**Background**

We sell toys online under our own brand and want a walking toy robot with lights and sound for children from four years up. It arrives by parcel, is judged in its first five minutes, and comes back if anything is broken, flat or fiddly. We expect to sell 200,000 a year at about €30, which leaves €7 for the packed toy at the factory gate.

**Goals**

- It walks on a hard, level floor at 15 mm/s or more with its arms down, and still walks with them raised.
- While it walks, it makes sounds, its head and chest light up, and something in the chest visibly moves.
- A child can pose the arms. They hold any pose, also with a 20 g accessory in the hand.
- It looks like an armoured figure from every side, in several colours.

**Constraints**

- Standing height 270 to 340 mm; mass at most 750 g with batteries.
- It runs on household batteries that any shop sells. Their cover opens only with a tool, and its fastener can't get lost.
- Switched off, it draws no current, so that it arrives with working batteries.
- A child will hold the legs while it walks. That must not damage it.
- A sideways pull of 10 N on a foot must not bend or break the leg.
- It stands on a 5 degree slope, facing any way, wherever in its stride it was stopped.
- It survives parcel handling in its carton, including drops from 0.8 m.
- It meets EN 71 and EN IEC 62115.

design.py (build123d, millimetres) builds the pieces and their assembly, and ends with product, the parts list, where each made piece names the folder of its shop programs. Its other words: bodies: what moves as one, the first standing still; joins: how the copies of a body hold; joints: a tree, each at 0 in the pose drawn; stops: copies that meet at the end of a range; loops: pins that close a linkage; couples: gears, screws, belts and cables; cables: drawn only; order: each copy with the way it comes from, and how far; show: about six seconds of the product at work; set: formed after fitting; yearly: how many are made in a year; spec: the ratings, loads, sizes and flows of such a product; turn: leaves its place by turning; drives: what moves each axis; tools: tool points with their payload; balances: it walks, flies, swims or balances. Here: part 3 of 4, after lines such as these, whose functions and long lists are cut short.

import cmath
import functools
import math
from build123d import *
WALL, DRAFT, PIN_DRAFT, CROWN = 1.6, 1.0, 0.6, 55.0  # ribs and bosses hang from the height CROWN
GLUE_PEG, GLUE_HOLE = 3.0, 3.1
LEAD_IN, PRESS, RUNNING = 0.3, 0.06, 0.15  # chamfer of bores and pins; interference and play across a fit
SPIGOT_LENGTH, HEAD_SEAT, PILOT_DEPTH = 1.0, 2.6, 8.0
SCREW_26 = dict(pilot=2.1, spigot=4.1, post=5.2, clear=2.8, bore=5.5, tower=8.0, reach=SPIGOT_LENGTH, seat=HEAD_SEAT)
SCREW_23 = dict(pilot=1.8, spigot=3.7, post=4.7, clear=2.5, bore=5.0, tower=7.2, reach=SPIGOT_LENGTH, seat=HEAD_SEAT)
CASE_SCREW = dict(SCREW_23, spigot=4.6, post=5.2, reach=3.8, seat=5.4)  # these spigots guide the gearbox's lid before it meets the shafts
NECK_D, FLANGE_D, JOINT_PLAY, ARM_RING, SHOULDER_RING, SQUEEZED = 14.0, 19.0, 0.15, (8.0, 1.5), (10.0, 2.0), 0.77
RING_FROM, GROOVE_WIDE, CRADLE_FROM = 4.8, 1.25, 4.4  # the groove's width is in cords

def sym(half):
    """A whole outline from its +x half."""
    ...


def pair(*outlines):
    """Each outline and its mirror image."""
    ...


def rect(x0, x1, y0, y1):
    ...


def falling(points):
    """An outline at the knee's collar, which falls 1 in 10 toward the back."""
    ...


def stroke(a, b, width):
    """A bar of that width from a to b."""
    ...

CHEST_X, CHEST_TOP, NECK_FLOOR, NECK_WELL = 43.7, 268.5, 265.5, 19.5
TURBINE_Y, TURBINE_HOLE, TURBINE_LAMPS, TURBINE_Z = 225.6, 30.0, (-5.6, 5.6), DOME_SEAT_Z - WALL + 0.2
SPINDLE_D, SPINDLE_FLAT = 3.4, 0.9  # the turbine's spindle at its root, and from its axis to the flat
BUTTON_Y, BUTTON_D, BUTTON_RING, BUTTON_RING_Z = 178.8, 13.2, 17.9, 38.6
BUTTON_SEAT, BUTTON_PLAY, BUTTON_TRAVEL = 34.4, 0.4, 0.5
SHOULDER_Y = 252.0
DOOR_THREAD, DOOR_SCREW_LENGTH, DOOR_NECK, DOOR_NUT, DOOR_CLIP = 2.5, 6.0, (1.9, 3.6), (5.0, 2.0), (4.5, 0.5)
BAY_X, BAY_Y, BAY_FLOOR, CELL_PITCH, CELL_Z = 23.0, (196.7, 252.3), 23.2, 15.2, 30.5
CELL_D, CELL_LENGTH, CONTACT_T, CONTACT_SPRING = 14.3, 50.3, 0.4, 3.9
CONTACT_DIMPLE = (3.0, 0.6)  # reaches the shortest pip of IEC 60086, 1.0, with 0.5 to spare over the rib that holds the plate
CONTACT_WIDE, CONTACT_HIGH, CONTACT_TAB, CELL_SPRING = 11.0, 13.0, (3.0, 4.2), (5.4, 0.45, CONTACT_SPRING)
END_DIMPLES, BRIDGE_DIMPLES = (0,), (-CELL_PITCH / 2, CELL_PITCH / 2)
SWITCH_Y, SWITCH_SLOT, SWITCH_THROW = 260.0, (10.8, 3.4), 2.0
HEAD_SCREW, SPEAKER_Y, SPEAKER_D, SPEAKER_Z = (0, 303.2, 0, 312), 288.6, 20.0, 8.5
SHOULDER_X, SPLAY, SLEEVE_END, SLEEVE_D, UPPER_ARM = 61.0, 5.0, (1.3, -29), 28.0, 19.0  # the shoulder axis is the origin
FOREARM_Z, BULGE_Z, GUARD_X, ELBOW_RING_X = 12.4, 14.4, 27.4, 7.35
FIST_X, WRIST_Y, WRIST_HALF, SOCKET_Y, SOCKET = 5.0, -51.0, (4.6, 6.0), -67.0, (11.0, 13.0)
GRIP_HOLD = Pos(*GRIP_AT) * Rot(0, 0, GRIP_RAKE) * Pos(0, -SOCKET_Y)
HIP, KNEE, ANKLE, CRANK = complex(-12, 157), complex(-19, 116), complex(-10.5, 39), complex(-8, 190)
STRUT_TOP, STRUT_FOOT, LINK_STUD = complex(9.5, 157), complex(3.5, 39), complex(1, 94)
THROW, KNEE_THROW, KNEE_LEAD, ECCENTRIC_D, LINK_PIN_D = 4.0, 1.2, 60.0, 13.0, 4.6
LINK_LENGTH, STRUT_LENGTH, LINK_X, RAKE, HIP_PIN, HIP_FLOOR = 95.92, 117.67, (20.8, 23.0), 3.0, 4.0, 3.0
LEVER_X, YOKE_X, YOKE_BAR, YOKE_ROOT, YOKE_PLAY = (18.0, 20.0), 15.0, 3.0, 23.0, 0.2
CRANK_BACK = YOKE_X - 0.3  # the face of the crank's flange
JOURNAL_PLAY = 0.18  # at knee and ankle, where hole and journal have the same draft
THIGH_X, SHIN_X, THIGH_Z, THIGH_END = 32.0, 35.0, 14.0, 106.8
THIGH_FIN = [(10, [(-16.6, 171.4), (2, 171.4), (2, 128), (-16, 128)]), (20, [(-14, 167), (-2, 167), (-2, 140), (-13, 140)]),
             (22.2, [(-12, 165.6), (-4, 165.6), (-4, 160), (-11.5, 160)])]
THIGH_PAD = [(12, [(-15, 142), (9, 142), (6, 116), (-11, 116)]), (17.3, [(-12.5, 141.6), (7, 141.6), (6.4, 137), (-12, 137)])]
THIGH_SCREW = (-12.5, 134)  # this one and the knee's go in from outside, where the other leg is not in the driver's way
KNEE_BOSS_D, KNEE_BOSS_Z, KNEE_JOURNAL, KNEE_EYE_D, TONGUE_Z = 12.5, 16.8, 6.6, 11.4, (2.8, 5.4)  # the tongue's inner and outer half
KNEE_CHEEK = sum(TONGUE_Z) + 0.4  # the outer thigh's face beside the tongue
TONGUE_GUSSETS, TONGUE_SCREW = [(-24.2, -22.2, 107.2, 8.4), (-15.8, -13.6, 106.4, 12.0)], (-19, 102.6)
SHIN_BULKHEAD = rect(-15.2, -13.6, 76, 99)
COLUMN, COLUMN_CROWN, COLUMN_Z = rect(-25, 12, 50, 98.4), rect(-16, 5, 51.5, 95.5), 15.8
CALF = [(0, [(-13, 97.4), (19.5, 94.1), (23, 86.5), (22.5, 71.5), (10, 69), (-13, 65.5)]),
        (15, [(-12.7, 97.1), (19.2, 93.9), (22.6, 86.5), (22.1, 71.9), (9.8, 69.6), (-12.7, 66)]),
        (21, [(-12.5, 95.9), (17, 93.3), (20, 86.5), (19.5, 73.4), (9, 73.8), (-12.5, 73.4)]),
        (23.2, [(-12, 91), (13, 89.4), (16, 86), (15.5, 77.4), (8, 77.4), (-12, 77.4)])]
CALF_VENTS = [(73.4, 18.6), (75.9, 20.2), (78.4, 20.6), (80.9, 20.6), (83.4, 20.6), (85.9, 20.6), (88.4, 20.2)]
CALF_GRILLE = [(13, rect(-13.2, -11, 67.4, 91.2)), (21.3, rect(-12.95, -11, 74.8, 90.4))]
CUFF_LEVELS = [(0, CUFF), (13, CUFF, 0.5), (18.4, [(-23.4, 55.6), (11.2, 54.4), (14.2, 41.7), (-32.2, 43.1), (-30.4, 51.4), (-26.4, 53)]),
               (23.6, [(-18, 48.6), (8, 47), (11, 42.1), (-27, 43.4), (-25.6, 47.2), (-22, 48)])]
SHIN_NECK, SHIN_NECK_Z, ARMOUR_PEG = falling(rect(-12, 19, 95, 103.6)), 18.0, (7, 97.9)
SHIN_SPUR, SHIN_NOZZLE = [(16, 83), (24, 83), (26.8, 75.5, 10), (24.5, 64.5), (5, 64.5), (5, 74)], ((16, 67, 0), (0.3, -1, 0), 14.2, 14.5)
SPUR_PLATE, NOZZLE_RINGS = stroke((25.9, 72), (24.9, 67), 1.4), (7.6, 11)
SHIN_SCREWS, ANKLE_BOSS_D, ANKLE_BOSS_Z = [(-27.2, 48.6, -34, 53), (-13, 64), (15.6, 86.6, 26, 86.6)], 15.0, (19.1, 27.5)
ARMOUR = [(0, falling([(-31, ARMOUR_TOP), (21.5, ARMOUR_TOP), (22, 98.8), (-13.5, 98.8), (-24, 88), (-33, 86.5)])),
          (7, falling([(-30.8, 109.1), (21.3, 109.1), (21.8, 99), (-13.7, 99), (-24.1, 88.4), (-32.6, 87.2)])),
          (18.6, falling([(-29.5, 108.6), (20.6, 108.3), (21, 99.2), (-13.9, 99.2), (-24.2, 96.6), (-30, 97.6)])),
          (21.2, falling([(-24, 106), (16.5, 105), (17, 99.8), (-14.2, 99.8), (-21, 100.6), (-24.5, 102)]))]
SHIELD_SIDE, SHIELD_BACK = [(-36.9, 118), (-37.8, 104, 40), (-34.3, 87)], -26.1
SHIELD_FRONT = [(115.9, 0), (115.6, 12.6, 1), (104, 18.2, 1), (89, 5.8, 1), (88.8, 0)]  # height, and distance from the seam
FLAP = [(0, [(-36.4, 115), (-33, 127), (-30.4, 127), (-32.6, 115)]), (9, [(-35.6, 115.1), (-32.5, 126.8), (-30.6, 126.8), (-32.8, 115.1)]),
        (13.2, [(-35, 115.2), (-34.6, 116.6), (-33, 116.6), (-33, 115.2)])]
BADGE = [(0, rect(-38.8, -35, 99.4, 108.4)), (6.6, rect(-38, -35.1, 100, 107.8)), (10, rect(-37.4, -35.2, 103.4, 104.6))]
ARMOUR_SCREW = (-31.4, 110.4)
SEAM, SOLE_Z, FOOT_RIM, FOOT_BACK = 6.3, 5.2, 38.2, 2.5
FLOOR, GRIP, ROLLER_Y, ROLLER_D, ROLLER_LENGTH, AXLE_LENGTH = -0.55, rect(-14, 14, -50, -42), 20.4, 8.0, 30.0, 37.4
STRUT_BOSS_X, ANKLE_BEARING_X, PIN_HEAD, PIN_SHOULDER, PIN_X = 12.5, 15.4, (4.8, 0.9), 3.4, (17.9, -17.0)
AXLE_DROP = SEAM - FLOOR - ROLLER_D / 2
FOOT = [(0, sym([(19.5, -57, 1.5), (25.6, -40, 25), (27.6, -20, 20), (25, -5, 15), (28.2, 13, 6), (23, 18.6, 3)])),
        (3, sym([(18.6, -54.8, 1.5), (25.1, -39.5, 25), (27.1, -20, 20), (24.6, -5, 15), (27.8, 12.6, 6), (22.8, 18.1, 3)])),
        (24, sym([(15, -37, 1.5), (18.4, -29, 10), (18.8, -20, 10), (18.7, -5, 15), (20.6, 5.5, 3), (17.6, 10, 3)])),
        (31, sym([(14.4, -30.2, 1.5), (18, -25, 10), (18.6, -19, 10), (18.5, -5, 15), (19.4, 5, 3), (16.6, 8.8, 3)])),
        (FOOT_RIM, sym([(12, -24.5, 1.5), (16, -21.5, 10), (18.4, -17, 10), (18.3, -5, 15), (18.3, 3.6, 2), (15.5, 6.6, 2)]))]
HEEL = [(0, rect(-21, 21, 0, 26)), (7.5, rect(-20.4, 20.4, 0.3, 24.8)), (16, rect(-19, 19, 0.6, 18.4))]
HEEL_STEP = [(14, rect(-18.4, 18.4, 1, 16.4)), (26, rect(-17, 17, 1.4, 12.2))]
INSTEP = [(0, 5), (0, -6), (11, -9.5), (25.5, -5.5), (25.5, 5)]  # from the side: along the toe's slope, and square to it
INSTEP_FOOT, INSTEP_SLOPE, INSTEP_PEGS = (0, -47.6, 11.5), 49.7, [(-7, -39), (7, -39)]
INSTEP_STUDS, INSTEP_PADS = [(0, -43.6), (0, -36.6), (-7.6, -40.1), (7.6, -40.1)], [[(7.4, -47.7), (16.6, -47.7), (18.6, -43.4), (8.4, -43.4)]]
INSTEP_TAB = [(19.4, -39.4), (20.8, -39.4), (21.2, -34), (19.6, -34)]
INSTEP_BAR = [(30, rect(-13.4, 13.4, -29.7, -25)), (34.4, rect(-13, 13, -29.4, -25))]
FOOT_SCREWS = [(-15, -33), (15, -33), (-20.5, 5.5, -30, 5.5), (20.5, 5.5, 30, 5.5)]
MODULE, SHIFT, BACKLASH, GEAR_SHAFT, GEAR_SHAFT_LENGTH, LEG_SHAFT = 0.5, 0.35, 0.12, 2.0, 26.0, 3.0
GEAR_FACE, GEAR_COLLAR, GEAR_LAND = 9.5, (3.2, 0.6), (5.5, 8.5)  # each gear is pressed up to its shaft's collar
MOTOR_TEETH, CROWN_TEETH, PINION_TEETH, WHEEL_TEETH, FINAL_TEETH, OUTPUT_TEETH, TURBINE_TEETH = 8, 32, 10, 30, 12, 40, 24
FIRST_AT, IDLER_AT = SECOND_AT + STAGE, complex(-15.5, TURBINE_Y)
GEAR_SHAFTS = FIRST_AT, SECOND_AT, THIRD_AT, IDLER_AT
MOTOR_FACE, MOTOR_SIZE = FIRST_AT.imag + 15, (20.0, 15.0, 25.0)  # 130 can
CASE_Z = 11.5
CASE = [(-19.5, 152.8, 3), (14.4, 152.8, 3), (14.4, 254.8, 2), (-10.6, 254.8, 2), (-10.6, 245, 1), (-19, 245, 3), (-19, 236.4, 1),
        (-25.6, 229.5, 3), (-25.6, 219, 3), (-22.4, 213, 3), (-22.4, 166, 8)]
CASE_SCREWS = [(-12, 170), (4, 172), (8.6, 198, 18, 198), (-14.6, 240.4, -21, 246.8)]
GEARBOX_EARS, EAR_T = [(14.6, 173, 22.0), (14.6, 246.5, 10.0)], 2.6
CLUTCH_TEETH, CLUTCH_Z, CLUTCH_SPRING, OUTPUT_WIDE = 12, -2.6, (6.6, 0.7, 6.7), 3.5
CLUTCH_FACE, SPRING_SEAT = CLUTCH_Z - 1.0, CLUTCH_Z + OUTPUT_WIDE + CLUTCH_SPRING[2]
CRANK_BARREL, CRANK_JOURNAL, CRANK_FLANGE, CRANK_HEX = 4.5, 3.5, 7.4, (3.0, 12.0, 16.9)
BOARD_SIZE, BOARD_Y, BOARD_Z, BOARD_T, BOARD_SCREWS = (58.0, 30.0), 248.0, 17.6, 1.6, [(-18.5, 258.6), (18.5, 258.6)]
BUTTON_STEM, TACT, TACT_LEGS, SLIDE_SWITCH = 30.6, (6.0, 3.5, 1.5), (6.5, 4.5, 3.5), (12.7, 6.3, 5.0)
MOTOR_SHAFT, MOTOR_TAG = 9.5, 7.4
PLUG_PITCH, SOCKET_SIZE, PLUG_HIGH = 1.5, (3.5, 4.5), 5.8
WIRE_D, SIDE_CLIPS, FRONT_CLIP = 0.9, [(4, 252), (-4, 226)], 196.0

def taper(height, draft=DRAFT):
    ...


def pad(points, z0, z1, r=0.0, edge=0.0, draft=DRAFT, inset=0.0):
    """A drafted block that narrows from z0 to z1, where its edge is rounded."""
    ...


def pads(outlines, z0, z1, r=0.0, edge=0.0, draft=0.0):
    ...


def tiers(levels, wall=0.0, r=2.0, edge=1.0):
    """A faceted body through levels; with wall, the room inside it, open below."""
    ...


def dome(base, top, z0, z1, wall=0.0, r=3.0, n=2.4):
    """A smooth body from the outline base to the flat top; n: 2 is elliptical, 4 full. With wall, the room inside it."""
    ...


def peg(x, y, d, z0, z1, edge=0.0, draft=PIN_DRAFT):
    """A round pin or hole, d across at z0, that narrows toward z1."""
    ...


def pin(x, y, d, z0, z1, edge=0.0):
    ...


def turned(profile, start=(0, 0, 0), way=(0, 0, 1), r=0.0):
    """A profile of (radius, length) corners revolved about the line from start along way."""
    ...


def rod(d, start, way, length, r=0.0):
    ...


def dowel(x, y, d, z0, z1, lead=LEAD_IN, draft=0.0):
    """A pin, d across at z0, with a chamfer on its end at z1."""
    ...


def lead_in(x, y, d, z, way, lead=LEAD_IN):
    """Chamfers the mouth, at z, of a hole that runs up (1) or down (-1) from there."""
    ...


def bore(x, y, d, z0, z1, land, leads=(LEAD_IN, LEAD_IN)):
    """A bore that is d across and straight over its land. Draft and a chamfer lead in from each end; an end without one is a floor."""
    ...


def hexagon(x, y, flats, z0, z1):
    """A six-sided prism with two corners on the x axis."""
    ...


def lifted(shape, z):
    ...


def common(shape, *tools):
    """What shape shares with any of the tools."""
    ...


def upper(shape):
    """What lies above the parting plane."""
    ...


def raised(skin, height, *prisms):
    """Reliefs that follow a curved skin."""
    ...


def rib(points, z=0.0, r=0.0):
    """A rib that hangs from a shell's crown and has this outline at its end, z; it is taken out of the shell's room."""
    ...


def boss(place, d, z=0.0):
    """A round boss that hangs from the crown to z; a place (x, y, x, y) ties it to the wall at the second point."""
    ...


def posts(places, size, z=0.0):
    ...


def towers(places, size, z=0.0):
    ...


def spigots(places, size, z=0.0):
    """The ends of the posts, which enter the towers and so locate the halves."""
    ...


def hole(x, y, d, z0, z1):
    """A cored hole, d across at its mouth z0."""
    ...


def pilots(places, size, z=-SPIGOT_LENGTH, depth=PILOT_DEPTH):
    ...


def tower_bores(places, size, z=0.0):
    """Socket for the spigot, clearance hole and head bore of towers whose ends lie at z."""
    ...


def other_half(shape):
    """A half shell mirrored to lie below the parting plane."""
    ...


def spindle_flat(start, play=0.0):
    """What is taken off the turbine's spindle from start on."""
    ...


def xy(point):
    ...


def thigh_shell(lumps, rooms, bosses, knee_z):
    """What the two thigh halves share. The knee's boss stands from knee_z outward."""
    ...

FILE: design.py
@functools.cache
def make_left_outer_thigh():
    """Has the outer bearing of the hip pin, and the socket for the end of the knee's journal"""
    hip, collar, cheek = xy(HIP), 1.5, KNEE_CHEEK
    with BuildPart() as part:
        add(thigh_shell([tiers(THIGH_FIN, r=1.2, edge=0)], [tiers(THIGH_FIN, WALL, 1.2)],
                        [*towers([THIGH_SCREW], SCREW_26), boss(hip, HIP_PIN + 3.4, collar)], cheek))
        add([*tower_bores([THIGH_SCREW], SCREW_26), *tower_bores([xy(KNEE)], SCREW_26, cheek), hole(*xy(KNEE), 7, KNEE_BOSS_Z, 13.8),
             bore(*hip, HIP_PIN + RUNNING, collar, 12.6, (9.6, 12.6), (0.5, 0)), hole(*hip, HIP_PIN - 0.6, 12.6, 17.6)], mode=Mode.SUBTRACT)
    return part.part


@functools.cache
def make_left_inner_thigh():
    """Carries the yoke in which the crank's eccentric runs, and the knee's journal"""
    lever = Pos(*xy(HIP)) * Rot(0, 0, heading(HIP, CRANK) - RAKE)
    span, slot, cheek = abs(CRANK - HIP), (ECCENTRIC_D + YOKE_PLAY) / 2, KNEE_CHEEK
    under, face, wide = THIGH_X - LEVER_X[1], THIGH_X - YOKE_X, slot + YOKE_BAR
    window = rect(span - THROW - slot - 0.3, span + THROW + slot + 0.3, -slot, slot)
    with BuildPart() as part:
        add(thigh_shell([tiers(THIGH_PAD, r=0, edge=0.5)], [], [*posts([THIGH_SCREW], SCREW_26), boss(xy(HIP), HIP_PIN + 3)], 0))
        add(lever * pad(rect(7, 25, -11.5, 10.6), -1, THIGH_Z + 1, inset=-0.2), mode=Mode.SUBTRACT)
        add([lever * pad(rect(4, span, 0.1 - wide, wide - 0.1), under, THIGH_Z + 0.05, draft=0),
             lever * pad([(YOKE_ROOT, -slot, 0.5), *window[1:3], (YOKE_ROOT, slot, 0.5)], under, face, slot - 0.8, draft=PIN_DRAFT, inset=-YOKE_BAR)])
        add(lever * tiers([(under - 1, window, 0.01), (face - 0.4, window, -taper(face - 0.4 - under, PIN_DRAFT)), (face + 0.1, window, -0.55)],
                          r=slot - 0.8, edge=0), mode=Mode.SUBTRACT)
        add(dowel(*xy(KNEE), KNEE_JOURNAL, 0, -cheek, draft=PIN_DRAFT))
        add([*spigots([THIGH_SCREW], SCREW_26), *spigots([xy(KNEE)], SCREW_26, -cheek)])
        add([*pilots([THIGH_SCREW], SCREW_26, depth=12), *pilots([xy(KNEE)], SCREW_26, -cheek - SPIGOT_LENGTH), hole(*xy(KNEE), 7, KNEE_BOSS_Z, 3),
             bore(*xy(HIP), HIP_PIN + RUNNING, 0, THIGH_Z, (THIGH_Z - 3.5, THIGH_Z - 0.5)),
             pad(rect(STRUT_TOP.real - 2.2, STRUT_TOP.real + 1.9, HIP.imag - 5.8, HIP.imag + 3.5), 8, 16, 1.8, draft=0)], mode=Mode.SUBTRACT)
    return other_half(part.part)


def make_right_outer_thigh():
    return other_half(make_left_outer_thigh())


def make_right_inner_thigh():
    return other_half(make_left_inner_thigh())


def shin_shell(bosses, tongue):
    """What the two shin halves share: column, calf, cuff, spur, the knee's tongue and the ankle's journal."""
    (x, y), ankle, (start, way, d, length) = xy(KNEE), xy(ANKLE), SHIN_NOZZLE
    rings = [(d / 2 - deep, v + step) for v in NOZZLE_RINGS for deep, step in ((0, -0.5), (0.45, 0), (0, 0.5))]
    nozzle = lambda wall: turned([(0, -2 * wall), (d / 2 - wall, 0.5 - 2 * wall), *([] if wall else rings), (d / 2 - wall, length - wall - 0.5, 0.6),
                                  (0, length - wall)], start, way)
    with BuildPart() as room:
        add([dome(COLUMN, COLUMN_CROWN, 0, COLUMN_Z, WALL, n=2.8), tiers(CALF, WALL), tiers(CUFF_LEVELS, WALL, 1.2),
             tiers(CUFF_LEVELS, WALL, 1.2).moved(Pos(0, -2.6)), pad(SHIN_SPUR, -1, 7.5 - WALL, 1, inset=WALL),
             nozzle(WALL), pad(rect(-10.4, 17.4, 90.6, 110), -1, SHIN_NECK_Z - WALL + 0.2, 1),
             pad(rect(-14, 0, 98.6, 110), -1, SHIN_NECK_Z - WALL + 0.1)])
        add([*bosses, rib(SHIN_BULKHEAD)], mode=Mode.SUBTRACT)
    with BuildPart() as part:
        add([dome(COLUMN, COLUMN_CROWN, 0, COLUMN_Z, n=2.8), tiers(CALF, edge=0), tiers(CUFF_LEVELS, r=1.2, edge=0),
             pad(SHIN_NECK, 0, SHIN_NECK_Z, 1)])
        add([pad(SHIN_SPUR, 0, 7.5, 1, 0.6), upper(nozzle(0)), pad(rect(-26.3, -22, 57, 86), 0, 5.2, 0.4, draft=3),
             pad(stroke((-32.2, 53), (-34, 43.6), 1.4), 0, 1.4, 0.3, draft=4)])
        add([pad(SPUR_PLATE, 0, 5.6, 0.3, draft=2), *(pad(rect(-25.1, -20, v, v + 11), 0, 10.4, 0.4, draft=6) for v in (61.5, 73.5))])
        add([tiers(CALF_GRILLE, r=0, edge=0), *(pad(rect(-13.7, -11.4, v, v + 1.5), 12, high, 0.4, draft=1) for v, high in CALF_VENTS)])
        add(peg(*ankle, ANKLE_BOSS_D, *ANKLE_BOSS_Z, 1, DRAFT))
        add(room.part, mode=Mode.SUBTRACT)
        add([pad([(-24.4, 97.4), (-13.2, 97.4), (x + KNEE_EYE_D / 2, y + KNEE_EYE_D / 2, 5.4), (x - KNEE_EYE_D / 2 + 0.2, y + KNEE_EYE_D / 2, 5.4)],
                 0, tongue, draft=0.7),
             peg(*ankle, SCREW_26["tower"] + 2 * taper(22.5, PIN_DRAFT), 22.5, 0)])
        add([tiers([(tongue - 0.5, rect(a, b, 97.3, top)), (reach, rect(a + 0.1, b - 0.1, 97.4, 99))], r=0, edge=0) for a, b, top, reach in TONGUE_GUSSETS])
        add(pin(*ARMOUR_PEG, GLUE_HOLE, 15, 22), mode=Mode.SUBTRACT)
    return part.part


def knee_eye(z):
    """The size of the tongue's hole at z, outward from the shin's seam."""
    return KNEE_JOURNAL + JOURNAL_PLAY - 2 * taper(SHIN_X - THIGH_X + z, PIN_DRAFT)


@functools.cache
def make_left_outer_shin():
    screws = [*SHIN_SCREWS, TONGUE_SCREW, xy(ANKLE)]
    with BuildPart() as part:
        add(shin_shell(posts(SHIN_SCREWS, SCREW_26), TONGUE_Z[1]))
        add(spigots(screws, SCREW_26))
        add([*pilots(screws, SCREW_26), hole(*xy(ANKLE), 5.6, ANKLE_BOSS_Z[1], 8.6), pin(*xy(ANKLE), 9.6, ANKLE_BOSS_Z[1] - 0.8, 30),
             peg(*xy(KNEE), knee_eye(-1), -1, TONGUE_Z[1] + 1)], mode=Mode.SUBTRACT)
    return part.part


@functools.cache
def make_left_inner_shin():
    """Has the stud for the knee link"""
    stud, shoulder, end = xy(LINK_STUD), SHIN_X - LINK_X[0] + 0.2, SHIN_X - LINK_X[1] - 0.2
    with BuildPart() as part:
        add(shin_shell([*towers(SHIN_SCREWS, SCREW_26), boss((*stud, stud[0], stud[1] + 6), 6.2, shoulder)], TONGUE_Z[0]))
        add(dowel(*stud, LINK_PIN_D, shoulder + 0.5, end))
        add([*tower_bores([*SHIN_SCREWS, TONGUE_SCREW, xy(ANKLE)], SCREW_26), *pilots([stud], SCREW_23, end, 5.6),
             pin(*xy(ANKLE), 9.6, ANKLE_BOSS_Z[1] - 0.8, 30), peg(*xy(KNEE), knee_eye(-TONGUE_Z[0]), TONGUE_Z[0], -1),
             lead_in(*xy(KNEE), knee_eye(-TONGUE_Z[0]), TONGUE_Z[0], -1)], mode=Mode.SUBTRACT)
    return other_half(part.part)


def make_right_outer_shin():
    return other_half(make_left_outer_shin())


def make_right_inner_shin():
    return other_half(make_left_inner_shin())


def shield(wall=0.0):
    """Half of the knee's six-sided shield, or the room in it."""
    face = pad([*SHIELD_SIDE, (SHIELD_BACK + 3 * wall, 87), (SHIELD_BACK + 3 * wall, 118)], -wall, 20, inset=wall, draft=6)
    return common(face, Plane.YZ * pad([*SHIELD_FRONT, (88.8, -4), (115.9, -4)], -40, -20, inset=wall, draft=0))[0]


def armour_shell(opening):
    """Half of the knee's shield and collar; the thigh comes through its top to the height opening."""
    y = ARMOUR_SCREW[1]
    with BuildPart() as room:
        add([tiers(ARMOUR, WALL), shield(WALL)])
        add(rib(rect(-40, -26.4, y - 3.6, 120)), mode=Mode.SUBTRACT)
        add([pad(falling(rect(-26.4, 17, 104, 115)), -1, opening, 2), pad(falling(rect(-25.4, 19.9, 80, 104.4)), -1, COLUMN_Z + 0.4, 1),
             pad(falling(rect(-14.2, 19.8, 80, 104.6)), -1, SHIN_NECK_Z + 0.2, 1)])
    with BuildPart() as part:
        add([tiers(ARMOUR, edge=0), shield(), tiers(FLAP, r=0.5, edge=0), tiers(BADGE, r=0.4, edge=0)])
        add([*(pad(rect(-36.7 + (v - 115) * 0.283, -35 + (v - 115) * 0.283, v, v + 1.3), 0, 4.4 - (v - 117) * 0.15, 0.3, draft=4)
               for v in (117, 119.2, 121.4, 123.6)),
             *(pad(rect(-36 + (92 - v) * 0.24, -31 + (92 - v) * 0.05, v - 2.1, v), 0, 4.6 + (92 - v) * 0.05, 0.3, draft=2)
               for v in (92, 90.6, 89.2, 87.8))])
        add(room.part, mode=Mode.SUBTRACT)
        add(peg(*ARMOUR_PEG, GLUE_PEG + 0.05, SHIN_NECK_Z + 2, SHIN_NECK_Z - 1.4, 0.4))
    return part.part


@functools.cache
def make_left_outer_knee_guard():
    with BuildPart() as part:
        add(armour_shell(THIGH_X + THIGH_Z - SHIN_X + 0.7))
        add(spigots([ARMOUR_SCREW], SCREW_23))
        add(pilots([ARMOUR_SCREW], SCREW_23, depth=13), mode=Mode.SUBTRACT)
    return part.part


@functools.cache
def make_left_inner_knee_guard():
    with BuildPart() as part:
        add(armour_shell(SHIN_X - THIGH_X + THIGH_Z + 0.7))
        add(tower_bores([ARMOUR_SCREW], SCREW_23), mode=Mode.SUBTRACT)
    return other_half(part.part)


def make_right_outer_knee_guard():
    return other_half(make_left_outer_knee_guard())


def make_right_inner_knee_guard():
    return other_half(make_left_inner_knee_guard())


def foot_pins(side):
    """What the slide on one side cores: the ankle's hole, and from +x the strut pin's stepped hole, which ends blind in the far boss."""
    place = lambda p: (0, p.real - FOOT_BACK, p.imag - SEAM)
    eye = lambda x: ((SCREW_26["tower"] + JOURNAL_PLAY) / 2 + taper(x, PIN_DRAFT), x)
    cores = [turned([(0, 14), eye(14), eye(18.4), (eye(18.4)[0] + 0.6, 19), (eye(18.4)[0] + 0.6, 24), (0, 24)], place(ANKLE), (side, 0, 0))]
    if side > 0:
        (head, tip), shank, shoulder, sunk_d = PIN_X, (LEG_SHAFT - PRESS) / 2, (PIN_SHOULDER - PRESS) / 2, PIN_HEAD[0] / 2 + 0.1
        cores.append(turned([(0, tip - 0.5), (shank, tip - 0.5), (shank, -STRUT_BOSS_X - 0.4), (shoulder, -STRUT_BOSS_X), (shoulder, head - LEAD_IN),
                             (shoulder + LEAD_IN, head), (sunk_d, head), (sunk_d, 24), (0, 24)], place(STRUT_FOOT), (1, 0, 0)))
    return cores


def make_foot():
    """Bosses in its walls carry the ankle's journal and the strut pin. One rib keeps the toe grip down, and two stand on the roller's axle"""
    ankle, heel, pivots, top = ANKLE.real - FOOT_BACK, STRUT_FOOT.real - FOOT_BACK, ANKLE.imag - SEAM, FOOT_RIM + 1.7
    toe_rib, bearers = rect(-9, 9, -46.7, -45.3), lambda end: pair(rect(ROLLER_LENGTH / 2 + 0.7, end, ROLLER_Y - 1.4, ROLLER_Y + 1.4))
    lobe = [(-40, FOOT_RIM), (ankle - 6.5, FOOT_RIM), (ankle - 3, top + 0.5), (ankle + 3, top + 0.5), (ankle + 6.5, FOOT_RIM), (30, FOOT_RIM),
            (30, 50), (-40, 50)]
    with BuildPart() as room:
        add([tiers([*FOOT[:-1], (FOOT_RIM + WALL, FOOT[-1][1]), (top + WALL + 0.5, FOOT[-1][1], 0.04)], WALL), tiers(HEEL, WALL),
             tiers(HEEL_STEP, WALL)])
        add([*posts(FOOT_SCREWS, SCREW_26), *(rib(points) for points in bearers(30)), rib(toe_rib, -SOLE_Z + WALL + 1.4)], mode=Mode.SUBTRACT)
        add([*(rib(points, pivots - 3.4) for points in pair(rect(STRUT_BOSS_X + 0.05, 30, heel - 2.9, 9))),
             *(rib(points, pivots - 6) for points in pair(rect(ANKLE_BEARING_X, 30, ankle - 5.6, ankle + 5.6)))], mode=Mode.SUBTRACT)
    with BuildPart() as part:
        add([tiers([*FOOT, (top, FOOT[-1][1], 0.04)], edge=0), tiers(HEEL), tiers(HEEL_STEP), tiers(INSTEP_BAR, r=0.8, edge=0.5)])
        add([tiers([(7.4, rect(-5.6, 5.6, -51.1, -44)), (13.8, rect(-4.2, 4.2, -48.4, -44.4))], r=0.6, edge=0.3),
             *(pad(rect(-14, 14, 22, v), 0.05, high, 0.6, 0.4) for v, high in ((26.9, 2.6), (26.2, 5.2)))])
        add([room.part, Plane.YZ * pad(lobe, -30, 30, draft=0)], mode=Mode.SUBTRACT)
        add([*spigots(FOOT_SCREWS, SCREW_26), pad(toe_rib, 0.5, -SOLE_Z + WALL + 1.4, draft=0),
             *pads(bearers(AXLE_LENGTH / 2), 0.5, LEG_SHAFT / 2 + 0.02 - AXLE_DROP)])
        add([*pilots(FOOT_SCREWS, SCREW_26, depth=12), *foot_pins(1), *foot_pins(-1),
             *(peg(x, y, GLUE_HOLE + 0.1, 26, 16) for x, y in INSTEP_PEGS)], mode=Mode.SUBTRACT)
    return part.part


def make_sole():
    """Drawn upside down, like every shell. Two notches take the roller's axle"""
    plan = lambda heel: sym([*FOOT[0][1][:6], (21, 19.4, 1), (21, heel, 2)])
    levels = [(0, plan(26)), (SOLE_Z, plan(27.4), 1.6)]
    half, rim, end, axle = ROLLER_LENGTH / 2 + 0.4, ROLLER_D / 2 + 0.3, AXLE_LENGTH / 2 + 0.15, LEG_SHAFT / 2 + 0.02
    with BuildPart() as room:
        add(tiers(levels, WALL))
        add([*towers(FOOT_SCREWS, SCREW_26), *(rib(points) for points in pair(rect(half + 0.2, 30, ROLLER_Y - 3.2, 30)))], mode=Mode.SUBTRACT)
    with BuildPart() as part:
        add(tiers(levels, edge=0))
        add(room.part, mode=Mode.SUBTRACT)
        add([*tower_bores(FOOT_SCREWS, SCREW_26), pad(GRIP, 2, 6, 1, inset=-0.1, draft=0),
             pad(rect(-end, end, ROLLER_Y - axle, ROLLER_Y + axle), -1, AXLE_DROP + axle, inset=-taper(AXLE_DROP + 1)),
             pad(rect(-half, half, ROLLER_Y - rim, ROLLER_Y + rim), -1, 6, inset=-0.1)], mode=Mode.SUBTRACT)
    return other_half(part.part)


def make_instep_plate():
    """Follows the foot's slope and wraps round its corners."""
    slope = Plane(INSTEP_FOOT, x_dir=(1, 0, 0), z_dir=(0, -math.sin(math.radians(INSTEP_SLOPE)), math.cos(math.radians(INSTEP_SLOPE))))
    grown = lambda by: tiers([(z + by / 2, points, -by) for z, points in FOOT[1:4]], edge=0)
    with BuildPart() as part:
        add(common(grown(1.4), slope * (Plane.YZ * pad(INSTEP, -30, 30, draft=0))))
        add(raised(grown(1.4), 1.1, *(pin(x, y, 3.3, 10, 40) for x, y in INSTEP_STUDS), *pads(pair(*INSTEP_PADS), 10, 40, 0.6)))
        add(raised(grown(1.4), 2, *pads(pair(INSTEP_TAB), 10, 40, 0.4)))
        add([grown(0.14), pad(rect(-30, 30, -60, INSTEP_FOOT[1] - 0.6), 0, 20, draft=0), slope * pad(sym([(6, -2), (5, 3.6)]), -3, 5, draft=0)],
            mode=Mode.SUBTRACT)
        add(common(grown(0.8), *(peg(x, y, GLUE_PEG + 0.12, 27, 17.6) for x, y in INSTEP_PEGS)))
    return part.part


def make_toe_grip():
    """Rubber pad with a flange that is trapped in the sole"""
    with BuildPart() as part:
        add([pad(GRIP, 0, 1.4, 1, inset=-1.2, draft=0), pad(GRIP, 0.5, FLOOR - SEAM + SOLE_Z - WALL, 1, 0.5)])
    return part.part


def make_heel_roller():
    """Runs free on its axle"""
    rim, inner, half = ROLLER_D / 2, LEG_SHAFT / 2 + 0.1, ROLLER_LENGTH / 2
    draft = taper(half, PIN_DRAFT)
    with BuildPart() as part:
        add(turned([(inner + draft, -half), (rim - draft, -half), (rim, 0), (rim - draft, half), (inner + draft, half), (inner, 0)]))
    return part.part


def make_knee_link():
    """Joins the crank's small eccentric to the shin; its rib keeps it from buckling"""
    thick = LINK_X[1] - LINK_X[0]
    with BuildPart() as part:
        with BuildSketch():
            with Locations((0, 0), (LINK_LENGTH, 0)):
                Circle(LINK_PIN_D / 2 + 1.8)
            with Locations((LINK_LENGTH / 2, 0)):
                Rectangle(LINK_LENGTH, 5)
            with Locations((0, 0), (LINK_LENGTH, 0)):
                Circle((LINK_PIN_D + RUNNING) / 2, mode=Mode.SUBTRACT)
        extrude(amount=thick)
        add([lead_in(x, 0, LINK_PIN_D + RUNNING, 0, 1) for x in (0, LINK_LENGTH)], mode=Mode.SUBTRACT)
        add(tiers([(thick - 0.1, rect(4.5, LINK_LENGTH - 4.5, -1, 1)), (thick + 2.4, rect(16, LINK_LENGTH - 16, -0.85, 0.85))], r=0, edge=0))
    return part.part


def make_rear_strut():
    """Its long hub fills the room between the foot's bosses, and so keeps it upright."""
    hubs = (0, 6), (STRUT_LENGTH, STRUT_BOSS_X - 0.3)
    with BuildPart() as part:
        add([pad(rect(0, STRUT_LENGTH, -2, 2), 0, s * 1.9, draft=2) for s in (1, -1)])
        add([peg(x, 0, 5.9, 0, s * half) for x, half in hubs for s in (1, -1)])
        add([bore(x, 0, LEG_SHAFT + RUNNING, -half, half, (-1.5, 1.5), (0.4, 0.4)) for x, half in hubs], mode=Mode.SUBTRACT)
    return part.part


# ---------------------------------------------------------------- drive


def gear_seat(z0):
    """The press seat of a gear that reaches from z0 to its shaft's collar."""
    return bore(0, 0, GEAR_SHAFT - PRESS, z0, GEAR_FACE, GEAR_LAND, (0.1, LEAD_IN))


def spur(teeth, shift, z0, z1):
    """Involute teeth, 20 degrees; one tooth points along +x."""
    pitch, angle = MODULE * teeth / 2, math.radians(20)
    base, root, tip = pitch * math.cos(angle), pitch - MODULE * (1.25 - shift), pitch + MODULE * (1 + min(shift, SHIFT - 0.05))
    involute = lambda a: math.tan(a) - a
    half = lambda r: (MODULE * (math.pi / 2 + 2 * shift * math.tan(angle)) - BACKLASH / 2) / (2 * pitch) + involute(angle) - involute(math.acos(min(base / r, 1)))
    radii, edges = (root, (max(root, base) + tip) / 2, tip), []
    for k in range(teeth):
        flank = lambda side, step=0: [xy(cmath.rect(r, 2 * math.pi * (k + step) / teeth + side * half(r))) for r in radii]
        edges += [Edge.make_three_point_arc(*flank(-1)), Edge.make_line(flank(-1)[2], flank(1)[2]), Edge.make_three_point_arc(*flank(1)[::-1]),
                  Edge.make_line(flank(1)[0], flank(-1, 1)[0])]
    return lifted(Solid.extrude(Face(Wire(edges)), (0, 0, z1 - z0)), z0)


def crown(teeth, pitch_z, way):
    """Face teeth that point along z (way = 1) or against it, from their pitch plane; one lies on +x."""
    pitch = MODULE * teeth / 2
    tip, root = pitch_z + way * MODULE * (0.9 - SHIFT), pitch_z - way * MODULE * (1.35 + SHIFT)
    section = lambda x, top, foot: Wire.make_polygon([(x, -foot, root), (x, foot, root), (x, top, tip), (x, -top, tip)])
    tooth = Solid.make_loft([section(pitch - 0.3, 0.19, 0.48), section(pitch + 0.7, 0.17, 0.68)], ruled=True)
    return [tooth.moved(Rot(0, 0, 360 * k / teeth)) for k in range(teeth)]


def clutch_teeth(z, way):
    tooth = Solid.make_loft([Wire.make_polygon([(x, -x * 0.245, z - way * 0.1), (x, x * 0.245, z - way * 0.1), (x, x * 0.035, z + way * 0.85),
                                                (x, -x * 0.035, z + way * 0.85)]) for x in (3.8, 5.8)], ruled=True)
    return [tooth.moved(Rot(0, 0, 360 * (k + (way > 0) / 2) / CLUTCH_TEETH)) for k in range(CLUTCH_TEETH)]


def make_motor_pinion():
    """Pressed on until the motor's shaft meets the floor of its bore, at z = 0."""
    with BuildPart() as part:
        add(spur(MOTOR_TEETH, SHIFT, -5, 0.9))
        add(bore(0, 0, GEAR_SHAFT - PRESS, -5, 0, (-3, 0), (0.2, 0)), mode=Mode.SUBTRACT)
    return part.part


def make_crown_gear():
    face = MODULE * (MOTOR_TEETH / 2 + 1.25 + SHIFT)
    with BuildPart() as part:
        add([pin(0, 0, MODULE * CROWN_TEETH + 1.5, face, 4.1), spur(PINION_TEETH, SHIFT, 4, GEAR_FACE), *crown(CROWN_TEETH, MODULE * MOTOR_TEETH / 2, -1)])
        add(gear_seat(face), mode=Mode.SUBTRACT)
    return part.part


def make_compound_gear():
    with BuildPart() as part:
        add([spur(PINION_TEETH, SHIFT, 4.5, 7.7), spur(WHEEL_TEETH, -SHIFT, 7.6, GEAR_FACE)])
        add(gear_seat(4.5), mode=Mode.SUBTRACT)
    return part.part


def make_third_gear():
    with BuildPart() as part:
        add([spur(FINAL_TEETH, SHIFT, -2.8, 5), spur(WHEEL_TEETH, -SHIFT, 4.9, 7.2), pin(0, 0, 3.8, 7, GEAR_FACE)])
        add(gear_seat(-2.8), mode=Mode.SUBTRACT)
    return part.part


def make_output_gear():
    """Turns loose on the crankshaft's barrel, and drives the shaft through the clutch's teeth."""
    top = CLUTCH_Z + OUTPUT_WIDE
    with BuildPart() as part:
        add([spur(OUTPUT_TEETH, -SHIFT, CLUTCH_Z, top), *clutch_teeth(CLUTCH_Z, -1)])
        add([bore(0, 0, CRANK_BARREL + RUNNING, CLUTCH_Z, top, (CLUTCH_Z + 0.5, top - 0.5)),
             turned([(4.2, CLUTCH_Z + 2), (7.6, CLUTCH_Z + 2), (7.7, 2), (4.1, 2)])], mode=Mode.SUBTRACT)
    return part.part


def make_clutch_plate():
    """Pressed on the crankshaft's knurl, up to the barrel's shoulder; its ramps jump when the legs are held."""
    face, end = CLUTCH_FACE, -CASE_Z + WALL + 0.2
    with BuildPart() as part:
        add([pin(0, 0, 12.4, face, face - 1.6), peg(0, 0, 7, face - 1, end), *clutch_teeth(face, 1)])
        add(bore(0, 0, CRANK_JOURNAL - PRESS, end, face, (end + 0.8, face - 0.8), (0.1, 0.25)), mode=Mode.SUBTRACT)
    return part.part


def make_turbine_gear():
    """One piece with the turbine's spindle; z runs forward from the idler's axis."""
    face, end, shoulder = MODULE * (PINION_TEETH / 2 + 1.25 + SHIFT), IDLER_AT.real - CASE[7][0] - WALL - 0.25, TURBINE_Z + IDLER_AT.real
    with BuildPart() as part:
        add([pin(0, 0, MODULE * TURBINE_TEETH + 1.5, face, face + 1.3), peg(0, 0, 5.2, face + 1, end),
             peg(0, 0, SPINDLE_D, end - 0.5, shoulder + 5.8, 0.4),
             *crown(TURBINE_TEETH, MODULE * PINION_TEETH / 2, -1)])
        add([spindle_flat(shoulder), hole(0, 0, 2.2, face, end - 1.4)], mode=Mode.SUBTRACT)
    return part.part


@functools.cache
def make_left_crank():
    """The large eccentric lies on +x; the small one, for the knee link, KNEE_LEAD further round.
    It is pressed on the shaft's hexagon to the floor of its socket, and the yoke traps its flange."""
    small, (flats, _, floor) = xy(cmath.rect(KNEE_THROW, math.radians(KNEE_LEAD))), CRANK_HEX
    hub, back, face, end = CASE_Z + 0.6, CRANK_BACK, LINK_X[0] - 0.2, LINK_X[1] + 0.2
    with BuildPart() as part:
        add([pin(0, 0, 7.4, back - 1, hub), pin(0, 0, 15.6, back - 1.4, back), dowel(THROW, 0, ECCENTRIC_D, back, face, 0.5, PIN_DRAFT),
             dowel(*small, LINK_PIN_D, face - 1, end)])
        add([hexagon(0, 0, flats - PRESS, hub - 1, floor), lead_in(0, 0, CRANK_JOURNAL, hub, 1),
             hole(*small, SCREW_23["pilot"] + 0.05, end, floor + 0.7),
             *(hole(x, y, d, face, back + 1.6) for x, y, d in ((6.3, -0.9, 5.2), (1.9, -3.3, 2.4), (4.9, 3.8, 2.2)))], mode=Mode.SUBTRACT)
    return part.part


def make_right_crank():
    return other_half(make_left_crank())

def case_shell(bosses):
    """What the two gearbox halves share."""
    inner, boss_end, wall = CASE_Z - WALL, LEVER_X[0] - 0.3, CASE[-1][0]
    motor, (size, deep, plunger), (across, along, leg) = FIRST_AT.real, TACT, TACT_LEGS
    front, gap = -BUTTON_STEM + 0.05 + plunger, WIRE_D + 0.04
    slots = lambda end: [rect(front + deep - 2, end, y - 0.7, y + 0.7) for y in (BUTTON_Y - along / 2, BUTTON_Y + along / 2)]
    with BuildPart() as room:
        add(pad(CASE, -1, inner, inset=WALL, draft=PIN_DRAFT))
        add([*bosses, boss((*xy(HIP), *xy(HIP - 8j)), HIP_PIN + 3.6), rib(rect(STRUT_TOP.real - 3.3, 20, 145, STRUT_TOP.imag + 3.3), r=3.2),
             rib(rect(motor - 7, 16, MOTOR_FACE - 1.5, MOTOR_FACE - 0.1)), rib(rect(wall - 2, wall + 2.2, BUTTON_Y - 4.4, BUTTON_Y + 4.4)),
             *(rib(rect(motor - 5, motor + 5, MOTOR_FACE + v, MOTOR_FACE + v + 1.4), MOTOR_SIZE[1] / 2 + 0.05) for v in (5, 19))], mode=Mode.SUBTRACT)
    with BuildPart() as part:
        add([pad(CASE, 0, CASE_Z, edge=0.8, draft=PIN_DRAFT), *(pin(*xy(p), 4.8, CASE_Z - 1, GEAR_SHAFT_LENGTH / 2 + 1.3) for p in GEAR_SHAFTS),
             pin(*xy(CRANK), 7, CASE_Z - 1, CASE_Z + 0.4),
             *(peg(*xy(p), d + 3.8, CASE_Z - 1, boss_end) for p, d in ((HIP, HIP_PIN), (STRUT_TOP, LEG_SHAFT)))])
        add([upper(rod(6.2, (-24.5, TURBINE_Y, 0), (-1, 0, 0), 8.5, 0.3)),
             pad(rect(front - 1.3, -21.5, BUTTON_Y - 4.8, BUTTON_Y + 4.8), 0, size / 2 + 1.7, 0.8)])
        add([pad(rect(-z, -z + EAR_T, y - 3.4, y + 3.4), CASE_Z - 1, x + 2.6, draft=PIN_DRAFT) for x, y, z in GEARBOX_EARS])
        add([*(pad(rect(x - 1.9, x + 1.9, y - 1.5, y + 1.5), CASE_Z - 1, CASE_Z + 5.6, draft=PIN_DRAFT) for x, y in SIDE_CLIPS),
             pad(rect(wall - 2.5, wall + 1, FRONT_CLIP - 1.5, FRONT_CLIP + 1.5), 0, 9, draft=PIN_DRAFT)])
        add([*(pad(rect(x - gap / 2, x + gap / 2, y - 2, y + 2), CASE_Z + 0.6, CASE_Z + 6, draft=-PIN_DRAFT) for x, y in SIDE_CLIPS),
             pad(rect(wall - gap - 0.1, wall - 0.1, FRONT_CLIP - 2, FRONT_CLIP + 2), 5, 10, draft=-PIN_DRAFT)], mode=Mode.SUBTRACT)
        add([room.part, pin(*xy(CRANK), CRANK_JOURNAL + RUNNING, inner - 1, 14), lead_in(*xy(CRANK), CRANK_JOURNAL + RUNNING, inner, 1, 0.5),
             bore(*xy(HIP), HIP_PIN - PRESS, HIP_FLOOR, boss_end, (HIP_FLOOR, HIP_FLOOR + 7), (0, 0.5)), hole(*xy(HIP), HIP_PIN, 0, HIP_FLOOR - WALL),
             bore(*xy(STRUT_TOP), LEG_SHAFT - PRESS, 0, boss_end, (6, 12)),
             turned([(0, 0), (SPINDLE_D / 2 + 0.12, 0), (SPINDLE_D / 2 - 0.02, 14), (0, 14)], (-22, TURBINE_Y, 0), (-1, 0, 0)),
             rod(6.15, (motor, MOTOR_FACE - 3, 0), (0, 1, 0), 4),
             rod(10.15, (motor, MOTOR_FACE + 24, 0), (0, 1, 0), 5),
             *(pad(rect(x - 0.7, x + 0.7, MOTOR_FACE + 24, MOTOR_FACE + 29), -1, 1.4) for x in (motor - MOTOR_TAG, motor + MOTOR_TAG)),
             *(pad(rect(-z - 1, -z + EAR_T + 1, y - 1.25, y + 1.25), x - 1.3, x + 4, draft=-PIN_DRAFT) for x, y, z in GEARBOX_EARS)],
            mode=Mode.SUBTRACT)
        # The start switch's pocket, the slots for its four legs, and windows for its wires.
        add([pad(rect(front - 0.05, front + deep + 0.05, BUTTON_Y - size / 2 - 0.1, BUTTON_Y + size / 2 + 0.1), -1, size / 2 + 0.05, draft=0),
             rod(4.2, (front - 2, BUTTON_Y, 0), (1, 0, 0), 3), *pads(slots(front + deep + leg + 0.3), -1, across / 2 + 0.5, draft=PIN_DRAFT),
             *(pad(points, 8, 2, inset=-0.15, draft=PIN_DRAFT) for points in slots(wall - 0.4))], mode=Mode.SUBTRACT)
    return part.part


def gear_bearings(mouth, lead):
    """Blind bearings of the gear shafts, each with a chamfer of the size lead."""
    d = GEAR_SHAFT + RUNNING
    return [cutter for p in GEAR_SHAFTS for cutter in (pin(*xy(p), d, mouth, GEAR_SHAFT_LENGTH / 2 + 0.15), lead_in(*xy(p), d, mouth, 1, lead))]


def make_left_gearbox_half():
    """The lid: a funnel before each bearing finds its shaft."""
    with BuildPart() as part:
        add(case_shell(towers(CASE_SCREWS, CASE_SCREW)))
        add([*tower_bores(CASE_SCREWS, CASE_SCREW), *gear_bearings(CASE_Z - WALL, 1.1)], mode=Mode.SUBTRACT)
    return part.part


def make_right_gearbox_half():
    """Takes the works first: its long bearings keep the shafts upright for the lid."""
    mouth = 5.0
    with BuildPart() as part:
        add(case_shell([*posts(CASE_SCREWS, CASE_SCREW), *(boss(xy(p), 3.9, mouth) for p in GEAR_SHAFTS)]))
        add(spigots(CASE_SCREWS, CASE_SCREW))
        add([*pilots(CASE_SCREWS, CASE_SCREW, -CASE_SCREW["reach"], CASE_SCREW["reach"] + CASE_Z - WALL - 1), *gear_bearings(mouth, LEAD_IN)], mode=Mode.SUBTRACT)
    return other_half(part.part)


def shaft(d, length):
    with BuildPart() as part:
        Cylinder(d / 2, length)
        chamfer(part.edges().filter_by(GeomType.CIRCLE), LEAD_IN)
    return part.part


def make_gear_shaft():
    """Its collar stops the gear."""
    d, thick = GEAR_COLLAR
    with BuildPart() as part:
        add([shaft(GEAR_SHAFT, GEAR_SHAFT_LENGTH), pin(0, 0, d, GEAR_FACE, GEAR_FACE + thick)])
    return part.part


def crankshaft_profile():
    """Radius and z along the crankshaft, with its ends still round."""
    journal, thick, flange, end, wall = CRANK_JOURNAL / 2, CRANK_BARREL / 2, CRANK_FLANGE / 2, CRANK_HEX[2], CASE_Z - WALL - 0.2
    return [(0, -end), (journal - 0.5, -end), (journal, 0.5 - end), (journal, CLUTCH_FACE), (thick, CLUTCH_FACE), (thick, SPRING_SEAT),
            (flange, SPRING_SEAT), (flange, wall), (journal, wall), (journal, end - 0.5), (journal - 0.5, end), (0, end)]


def make_crankshaft():
    """Its shoulder stops the clutch plate, and its flange seats the spring."""
    flats, start, end = CRANK_HEX
    with BuildPart() as part:
        add(turned(crankshaft_profile()))
        add([pin(0, 0, CRANK_BARREL, s * start, s * (end + 1)).cut(hexagon(0, 0, flats, -20, 20)) for s in (1, -1)], mode=Mode.SUBTRACT)
    return part.part


def make_strut_shaft():
    return shaft(LEG_SHAFT, 2 * (THIGH_X + 8))


def make_roller_axle():
    return shaft(LEG_SHAFT, AXLE_LENGTH)


def strut_pin_profile():
    (seat, tip), r, shoulder, (head, high) = PIN_X, LEG_SHAFT / 2, PIN_SHOULDER / 2, PIN_HEAD
    return [(0, tip), (r - LEAD_IN, tip), (r, tip + LEAD_IN), (r, STRUT_BOSS_X), (shoulder, STRUT_BOSS_X + 0.4), (shoulder, seat), (head / 2, seat),
            (head / 2, seat + high), (0, seat + high)]


def make_strut_pin():
    """Its shank passes freely through the near boss, where its knurled shoulder then grips; its head stops it."""
    with BuildPart() as part:
        add(turned(strut_pin_profile()))
    return part.part


def make_hip_pin():
    """Its collar lies between the thigh halves; z = 0 is their seam. The long, knurled end is pressed to the floor of its seat in the gearbox."""
    r, collar, end = HIP_PIN / 2, HIP_PIN / 2 + 1.1, HIP_FLOOR - THIGH_X
    with BuildPart() as part:
        add(turned([(0, end), (r - 0.3, end), (r, end + 0.3), (r, 0.15), (collar, 0.15, 0.2), (collar, 1.35, 0.2), (r, 1.35), (r, 11.7),
                    (r - 0.3, 12), (0, 12)]))
    return part.part


def tube(outer, wire, length):
    with BuildPart() as part:
        with BuildSketch():
            Circle(outer / 2)
            Circle(outer / 2 - wire, mode=Mode.SUBTRACT)
        extrude(amount=length)
    return part.part


def make_clutch_spring():
    return tube(*CLUTCH_SPRING)


# ---------------------------------------------------------------- electrics


def make_cell_spring():
    return tube(*CELL_SPRING)


def contact_outline(dimples):
    """A contact plate, with the tab that goes through the bay's floor."""
    (tab, long), half = CONTACT_TAB, max(dimples) + CONTACT_WIDE / 2
    return sym([(half, CONTACT_HIGH, 1), (half, 0, 0.5), (tab / 2, 0, 0), (tab / 2, -long, 0)])


def contact_blank(dimples, bottom=-CONTACT_TAB[1]):
    """The flat plate, with a dimple before each cell at these x."""
    (d, high), t, y = CONTACT_DIMPLE, CONTACT_T, CELL_Z - BAY_FLOOR
    dimple = lambda x, z: turned([(0, -0.1), (d / 2 + high + 0.1, -0.1), (d / 2, high), (0, high)], (x, y, z))
    with BuildPart() as part:
        add(pad([(u, max(v, bottom), r) for u, v, r in contact_outline(dimples)], 0, t, draft=0))
        add([dimple(x, t) for x in dimples])
        add([dimple(x, 0) for x in dimples], mode=Mode.SUBTRACT)
    return part.part


def contact(dimples):
    """The plate in its place, with the end of its tab bent over behind the floor."""
    (tab, long), neck, t = CONTACT_TAB, WALL + 0.05, CONTACT_T
    flap = long - neck
    with BuildPart() as part:
        add(contact_blank(dimples, -neck))
        add(Plane.YZ * pad([(-neck, 0), (-neck - t, 0, 0.3), (-neck - t, flap), (-neck, flap)], -tab / 2, tab / 2, draft=0))
    return part.part


def make_end_contact():
    return contact(END_DIMPLES)


def make_bridge_contact():
    return contact(BRIDGE_DIMPLES)


def make_board():
    with BuildPart() as part:
        with BuildSketch():
            RectangleRounded(*BOARD_SIZE, 1)
            with Locations(*((x, y - BOARD_Y) for x, y in BOARD_SCREWS)):
                Circle(1.35, mode=Mode.SUBTRACT)
        extrude(amount=BOARD_T)
    return part.part


# ---------------------------------------------------------------- bought parts


def make_screw(d, length, washer=0.0):
    """Pan-head tapping screw with a cross recess; washer is the diameter of a collar under its head."""
    head, high = 0.95 * d, 0.83 * d
    collar = [(washer / 2, 0), (washer / 2, 0.5), (head, 0.5)] if washer else [(head, 0)]
    with BuildPart() as part:
        add(turned([(0, -length), (0.1 * d, -length), (d / 2, 0.8 * d - length), (d / 2, 0), *collar, (head, 0.58 * high), (0.66 * head, high),
                    (0, high)]))
        with BuildSketch(Plane.XY.offset(high)):
            Rectangle(d, d / 5)
            Rectangle(d / 5, d)
        extrude(amount=-high / 2, mode=Mode.SUBTRACT)
    return part.part


def make_door_screw():
    """Pan head to ISO 7045, with a shank that is turned down between head and thread."""
    r, (neck, free), long = DOOR_THREAD / 2, DOOR_NECK, DOOR_SCREW_LENGTH
    with BuildPart() as part:
        add(turned([(0, -long), (r - LEAD_IN, -long), (r, LEAD_IN - long), (r, -free), (neck / 2, -free), (neck / 2, 0), (2.5, 0), (2.5, 0.9), (1.45, 2.1),
                    (0, 2.1)]))
        with BuildSketch(Plane.XY.offset(2.1)):
            Rectangle(DOOR_THREAD, 0.5)
            Rectangle(0.5, DOOR_THREAD)
        extrude(amount=-1.1, mode=Mode.SUBTRACT)
    return part.part


def make_door_nut():
    flats, high = DOOR_NUT
    with BuildPart() as part:
        with BuildSketch():
            RegularPolygon(flats / 2, 6, major_radius=False)
            Circle(DOOR_THREAD / 2, mode=Mode.SUBTRACT)
        extrude(amount=high)
    return part.part


def make_door_clip():
    (outside, thick), neck = DOOR_CLIP, DOOR_NECK[0]
    with BuildPart() as part:
        with BuildSketch():
            Circle(outside / 2)
            Circle(neck / 2, mode=Mode.SUBTRACT)
            Rectangle(outside, 0.85 * neck, align=(Align.MIN, Align.CENTER), mode=Mode.SUBTRACT)
        extrude(amount=thick)
    return part.part


def plug_body(ways, grow=0.0):
    """The part of a plug that enters its socket, with the key on one side."""
    half, (_, high) = ways * PLUG_PITCH / 2 + 0.2, SOCKET_SIZE
    return pad([(-1.2, -half), (0.8, -half), (0.8, -0.4), (1.3, -0.4), (1.3, 0.4), (0.8, 0.4), (0.8, half), (-1.2, half)], 1, high + 0.5, draft=0,
               inset=-grow)


def make_socket(ways):
    wide, high = SOCKET_SIZE
    with BuildPart() as part:
        Box(wide, (ways + 1) * PLUG_PITCH, high, align=(Align.CENTER, Align.CENTER, Align.MIN))
        add(plug_body(ways), mode=Mode.SUBTRACT)
    return part.part


def make_plug(ways):
    (wide, high), half = SOCKET_SIZE, (ways + 1) * PLUG_PITCH / 2
    with BuildPart() as part:
        add([plug_body(ways, 0.02), pad(rect(-wide / 2, wide / 2 - 0.3, -half, half), high + 0.3, PLUG_HIGH, draft=0)])
    return part.part


def make_motor_can():
    wide, flat, long = MOTOR_SIZE
    with BuildPart() as part:
        with BuildSketch():
            Circle(wide / 2)
            Rectangle(wide, flat, mode=Mode.INTERSECT)
        extrude(amount=-long)
        add([pin(0, 0, 6, 0, 1.6), pin(0, 0, 10, -long, -long - 2), *pads(pair(rect(MOTOR_TAG - 0.15, MOTOR_TAG + 0.15, -1, 1)), -long, -long - 4)])
        add(pin(0, 0, GEAR_SHAFT + 0.06, 2, -long), mode=Mode.SUBTRACT)
    return part.part


def make_motor_shaft():
    with BuildPart() as part:
        add(pin(0, 0, GEAR_SHAFT, 0.05 - MOTOR_SIZE[2], MOTOR_SHAFT, 0.2))
    return part.part


def make_cell():
    r, body = CELL_D / 2, CELL_LENGTH - 1.2
    with BuildPart() as part:
        add(turned([(0, 0), (r - 0.4, 0), (r, 0.5), (r, body - 0.5), (r - 0.4, body), (2.55, body), (2.55, CELL_LENGTH), (0, CELL_LENGTH)]))
    return part.part


def make_lamp():
    with BuildPart() as part:
        add([turned([(0, 0), (1.9, 0), (1.9, 1), (1.5, 1), (1.5, 5.16, 1.3), (0, 5.16)]), *pads(pair(rect(1, 1.5, -0.25, 0.25)), 0, -4)])
    return part.part


def make_speaker():
    r = SPEAKER_D / 2
    with BuildPart() as part:
        add(turned([(0, 0.3), (r - 2.2, 0.8), (r - 2, 0), (r, 0), (r, 1.8), (5.5, 2.4), (5.5, 4.2), (0, 4.2)]))
    return part.part


def make_slide_switch():
    long, wide, high = SLIDE_SWITCH
    with BuildPart() as part:
        Box(long, wide, high, align=(Align.CENTER, Align.CENTER, Align.MIN))
        add(pad(rect(-SWITCH_THROW - 0.75, SWITCH_THROW + 0.75, -0.8, 0.8), high - 2, high + 1, draft=0), mode=Mode.SUBTRACT)
    return part.part


def make_slide_switch_knob():
    with BuildPart() as part:
        add(pad(rect(-0.75, 0.75, -0.75, 0.75), SLIDE_SWITCH[2] - 1.95, SLIDE_SWITCH[2] + 7, draft=0))
    return part.part


def make_start_switch():
    """The standard 6 x 6 switch, with its four legs on 6.5 x 4.5."""
    (size, deep, _), (across, along, leg) = TACT, TACT_LEGS
    with BuildPart() as part:
        Box(size, size, deep, align=(Align.CENTER, Align.CENTER, Align.MAX))
        for y in (-along / 2, along / 2):
            add([*pads(pair(rect(across / 2 - 0.15, across / 2 + 0.15, y - 0.35, y + 0.35)), 1.2 - deep, -deep - leg),
                 *pads(pair(rect(size / 2 - 0.5, across / 2, y - 0.35, y + 0.35)), 1.2 - deep, 0.9 - deep)])
        add(pin(0, 0, 3.6, 1, -1 - BUTTON_TRAVEL), mode=Mode.SUBTRACT)
    return part.part


def make_start_switch_plunger():
    with BuildPart() as part:
        add(pin(0, 0, 3.5, -1, TACT[2]))
    return part.part


def o_ring(bore, cord):
    with BuildPart() as part:
        Torus((bore + cord) / 2, cord / 2)
    return part.part


def make_arm_ring():
    return o_ring(*ARM_RING)


def make_shoulder_ring():
    return o_ring(*SHOULDER_RING)


# ---------------------------------------------------------------- the pose

FRONT, SIDE, OVER = Plane.XZ.location, Plane.YZ.location, Rot(180, 0, 0)
CRANK_ANGLE = 141.1


def at(point, z=0.0, angle=0.0):
    """A place in the side view."""
    return SIDE * Pos(*xy(point), z) * Rot(0, 0, angle)


def heading(a, b):
    return math.degrees(cmath.phase(b - a))


def meeting(a, reach_a, b, reach_b, near):
    """Where two links from a and b meet."""
    span = abs(b - a)
    angle = math.acos((reach_a**2 + span**2 - reach_b**2) / (2 * reach_a * span))
    return min((a + (b - a) / span * cmath.rect(reach_a, s * angle) for s in (1, -1)), key=lambda p: abs(p - near))


class Leg:
    """Pivots and frames of the left (1) or right (-1) leg at an angle of its crank."""

    def __init__(self, side, angle):
        carried = lambda point, pivot, to, turn: to + (point - pivot) * cmath.rect(1, math.radians(turn))
        self.side, self.crank = side, at(CRANK, 0, angle)
        self.cam, self.pin = CRANK + cmath.rect(THROW, math.radians(angle)), CRANK + cmath.rect(KNEE_THROW, math.radians(angle + KNEE_LEAD))
        swing = heading(HIP, self.cam) - heading(HIP, CRANK) + RAKE
        self.knee = carried(KNEE, HIP, HIP, swing)
        self.stud = meeting(self.knee, abs(LINK_STUD - KNEE), self.pin, LINK_LENGTH, LINK_STUD)
        lean = heading(self.knee, self.stud) - heading(KNEE, LINK_STUD)
        self.ankle = carried(ANKLE, KNEE, self.knee, lean)
        self.heel = meeting(self.ankle, abs(STRUT_FOOT - ANKLE), STRUT_TOP, STRUT_LENGTH, STRUT_FOOT)
        self.thigh = at(HIP, side * THIGH_X, swing) * Pos(*xy(-HIP))
        self.shin = at(self.knee, side * SHIN_X, lean) * Pos(*xy(-KNEE))
        self.foot = at(self.ankle, side * SHIN_X, heading(self.ankle, self.heel)) * Pos(*xy(-ANKLE)) * SIDE.inverse() * Pos(0, FOOT_BACK, SEAM)
        self.outward = Rot(90 - 90 * side, 0, 0)
        self.link = at(self.pin, side * LINK_X[0], heading(self.pin, self.stud))
        self.strut = at(STRUT_TOP, side * SHIN_X, heading(STRUT_TOP, self.heel))
        self.axle = self.foot * Pos(0, ROLLER_Y, -AXLE_DROP) * Rot(0, 90, 0)
        self.thigh_screws = [self.thigh * Pos(*p) * self.outward * Pos(0, 0, z + HEAD_SEAT) for p, z in ((THIGH_SCREW, 0), (xy(KNEE), KNEE_CHEEK))]

    def screws(self, places):
        """Screws that go into the shin from the leg's inner side."""
        return [self.shin * Pos(*p[:2]) * self.outward * Pos(0, 0, -HEAD_SEAT) * OVER for p in places]


class Arm:
    """Frames of the left (1) or right (-1) arm: swung forward, swivelled outward and bent."""

    def __init__(self, side, swing, swivel, bend):
        self.side, self.swing, self.swivel, self.bend = side, swing, swivel, bend
        self.shoulder = FRONT * Pos(side * SHOULDER_X, SHOULDER_Y) * Rot(-swing, 0, 0)
        self.upper = self.shoulder * Pos(side * SLEEVE_END[0], SLEEVE_END[1]) * Rot(0, 0, side * SPLAY) * Pos(0, -UPPER_ARM) * Rot(0,
                side * swivel, 0)
        self.forearm = self.upper * Rot(-bend, 0, 0) * Rot(0, 0, -side * SPLAY)
        self.fist = self.forearm * Pos(side * FIST_X, 0) * Rot(0, 90, 0)
        self.panel = self.forearm * Pos(side * (GUARD_X - WALL - 0.3), 0) * Rot(0, 90 * side, 0)
        self.ring = FRONT * Pos(side * (CHEST_X - RING_FROM - GROOVE_WIDE * SHOULDER_RING[1] / 2), SHOULDER_Y) * Rot(0, 90, 0)
        self.rings = [self.upper * Pos(0, UPPER_ARM + RING_FROM + GROOVE_WIDE * ARM_RING[1] / 2) * Rot(90, 0, 0),
                      *(self.upper * Pos(s * ELBOW_RING_X, 0) * Rot(0, 90, 0) for s in (1, -1))]


def screws(frame, places, z=-HEAD_SEAT):
    """Screws that go in from behind a frame's parting plane."""
    return [frame * Pos(*p[:2], z) * OVER for p in places]


def meshing(angle, teeth, mate_teeth, toward):
    """The angle of a gear that lies in that direction from one at this angle."""
    return toward + 180 + (180 - (angle - toward) * teeth) / mate_teeth


LEFT_LEG, RIGHT_LEG = LEGS = Leg(1, CRANK_ANGLE), Leg(-1, CRANK_ANGLE + 180)
LEFT_ARM, RIGHT_ARM = ARMS = Arm(1, 10, -10, 0), Arm(-1, 7, 72, 0)
IN_FIST = RIGHT_ARM.fist * GRIP_HOLD.inverse()
THIRD_ANGLE = meshing(0, OUTPUT_TEETH, FINAL_TEETH, 90)
SECOND_ANGLE = meshing(THIRD_ANGLE, WHEEL_TEETH, PINION_TEETH, 90)
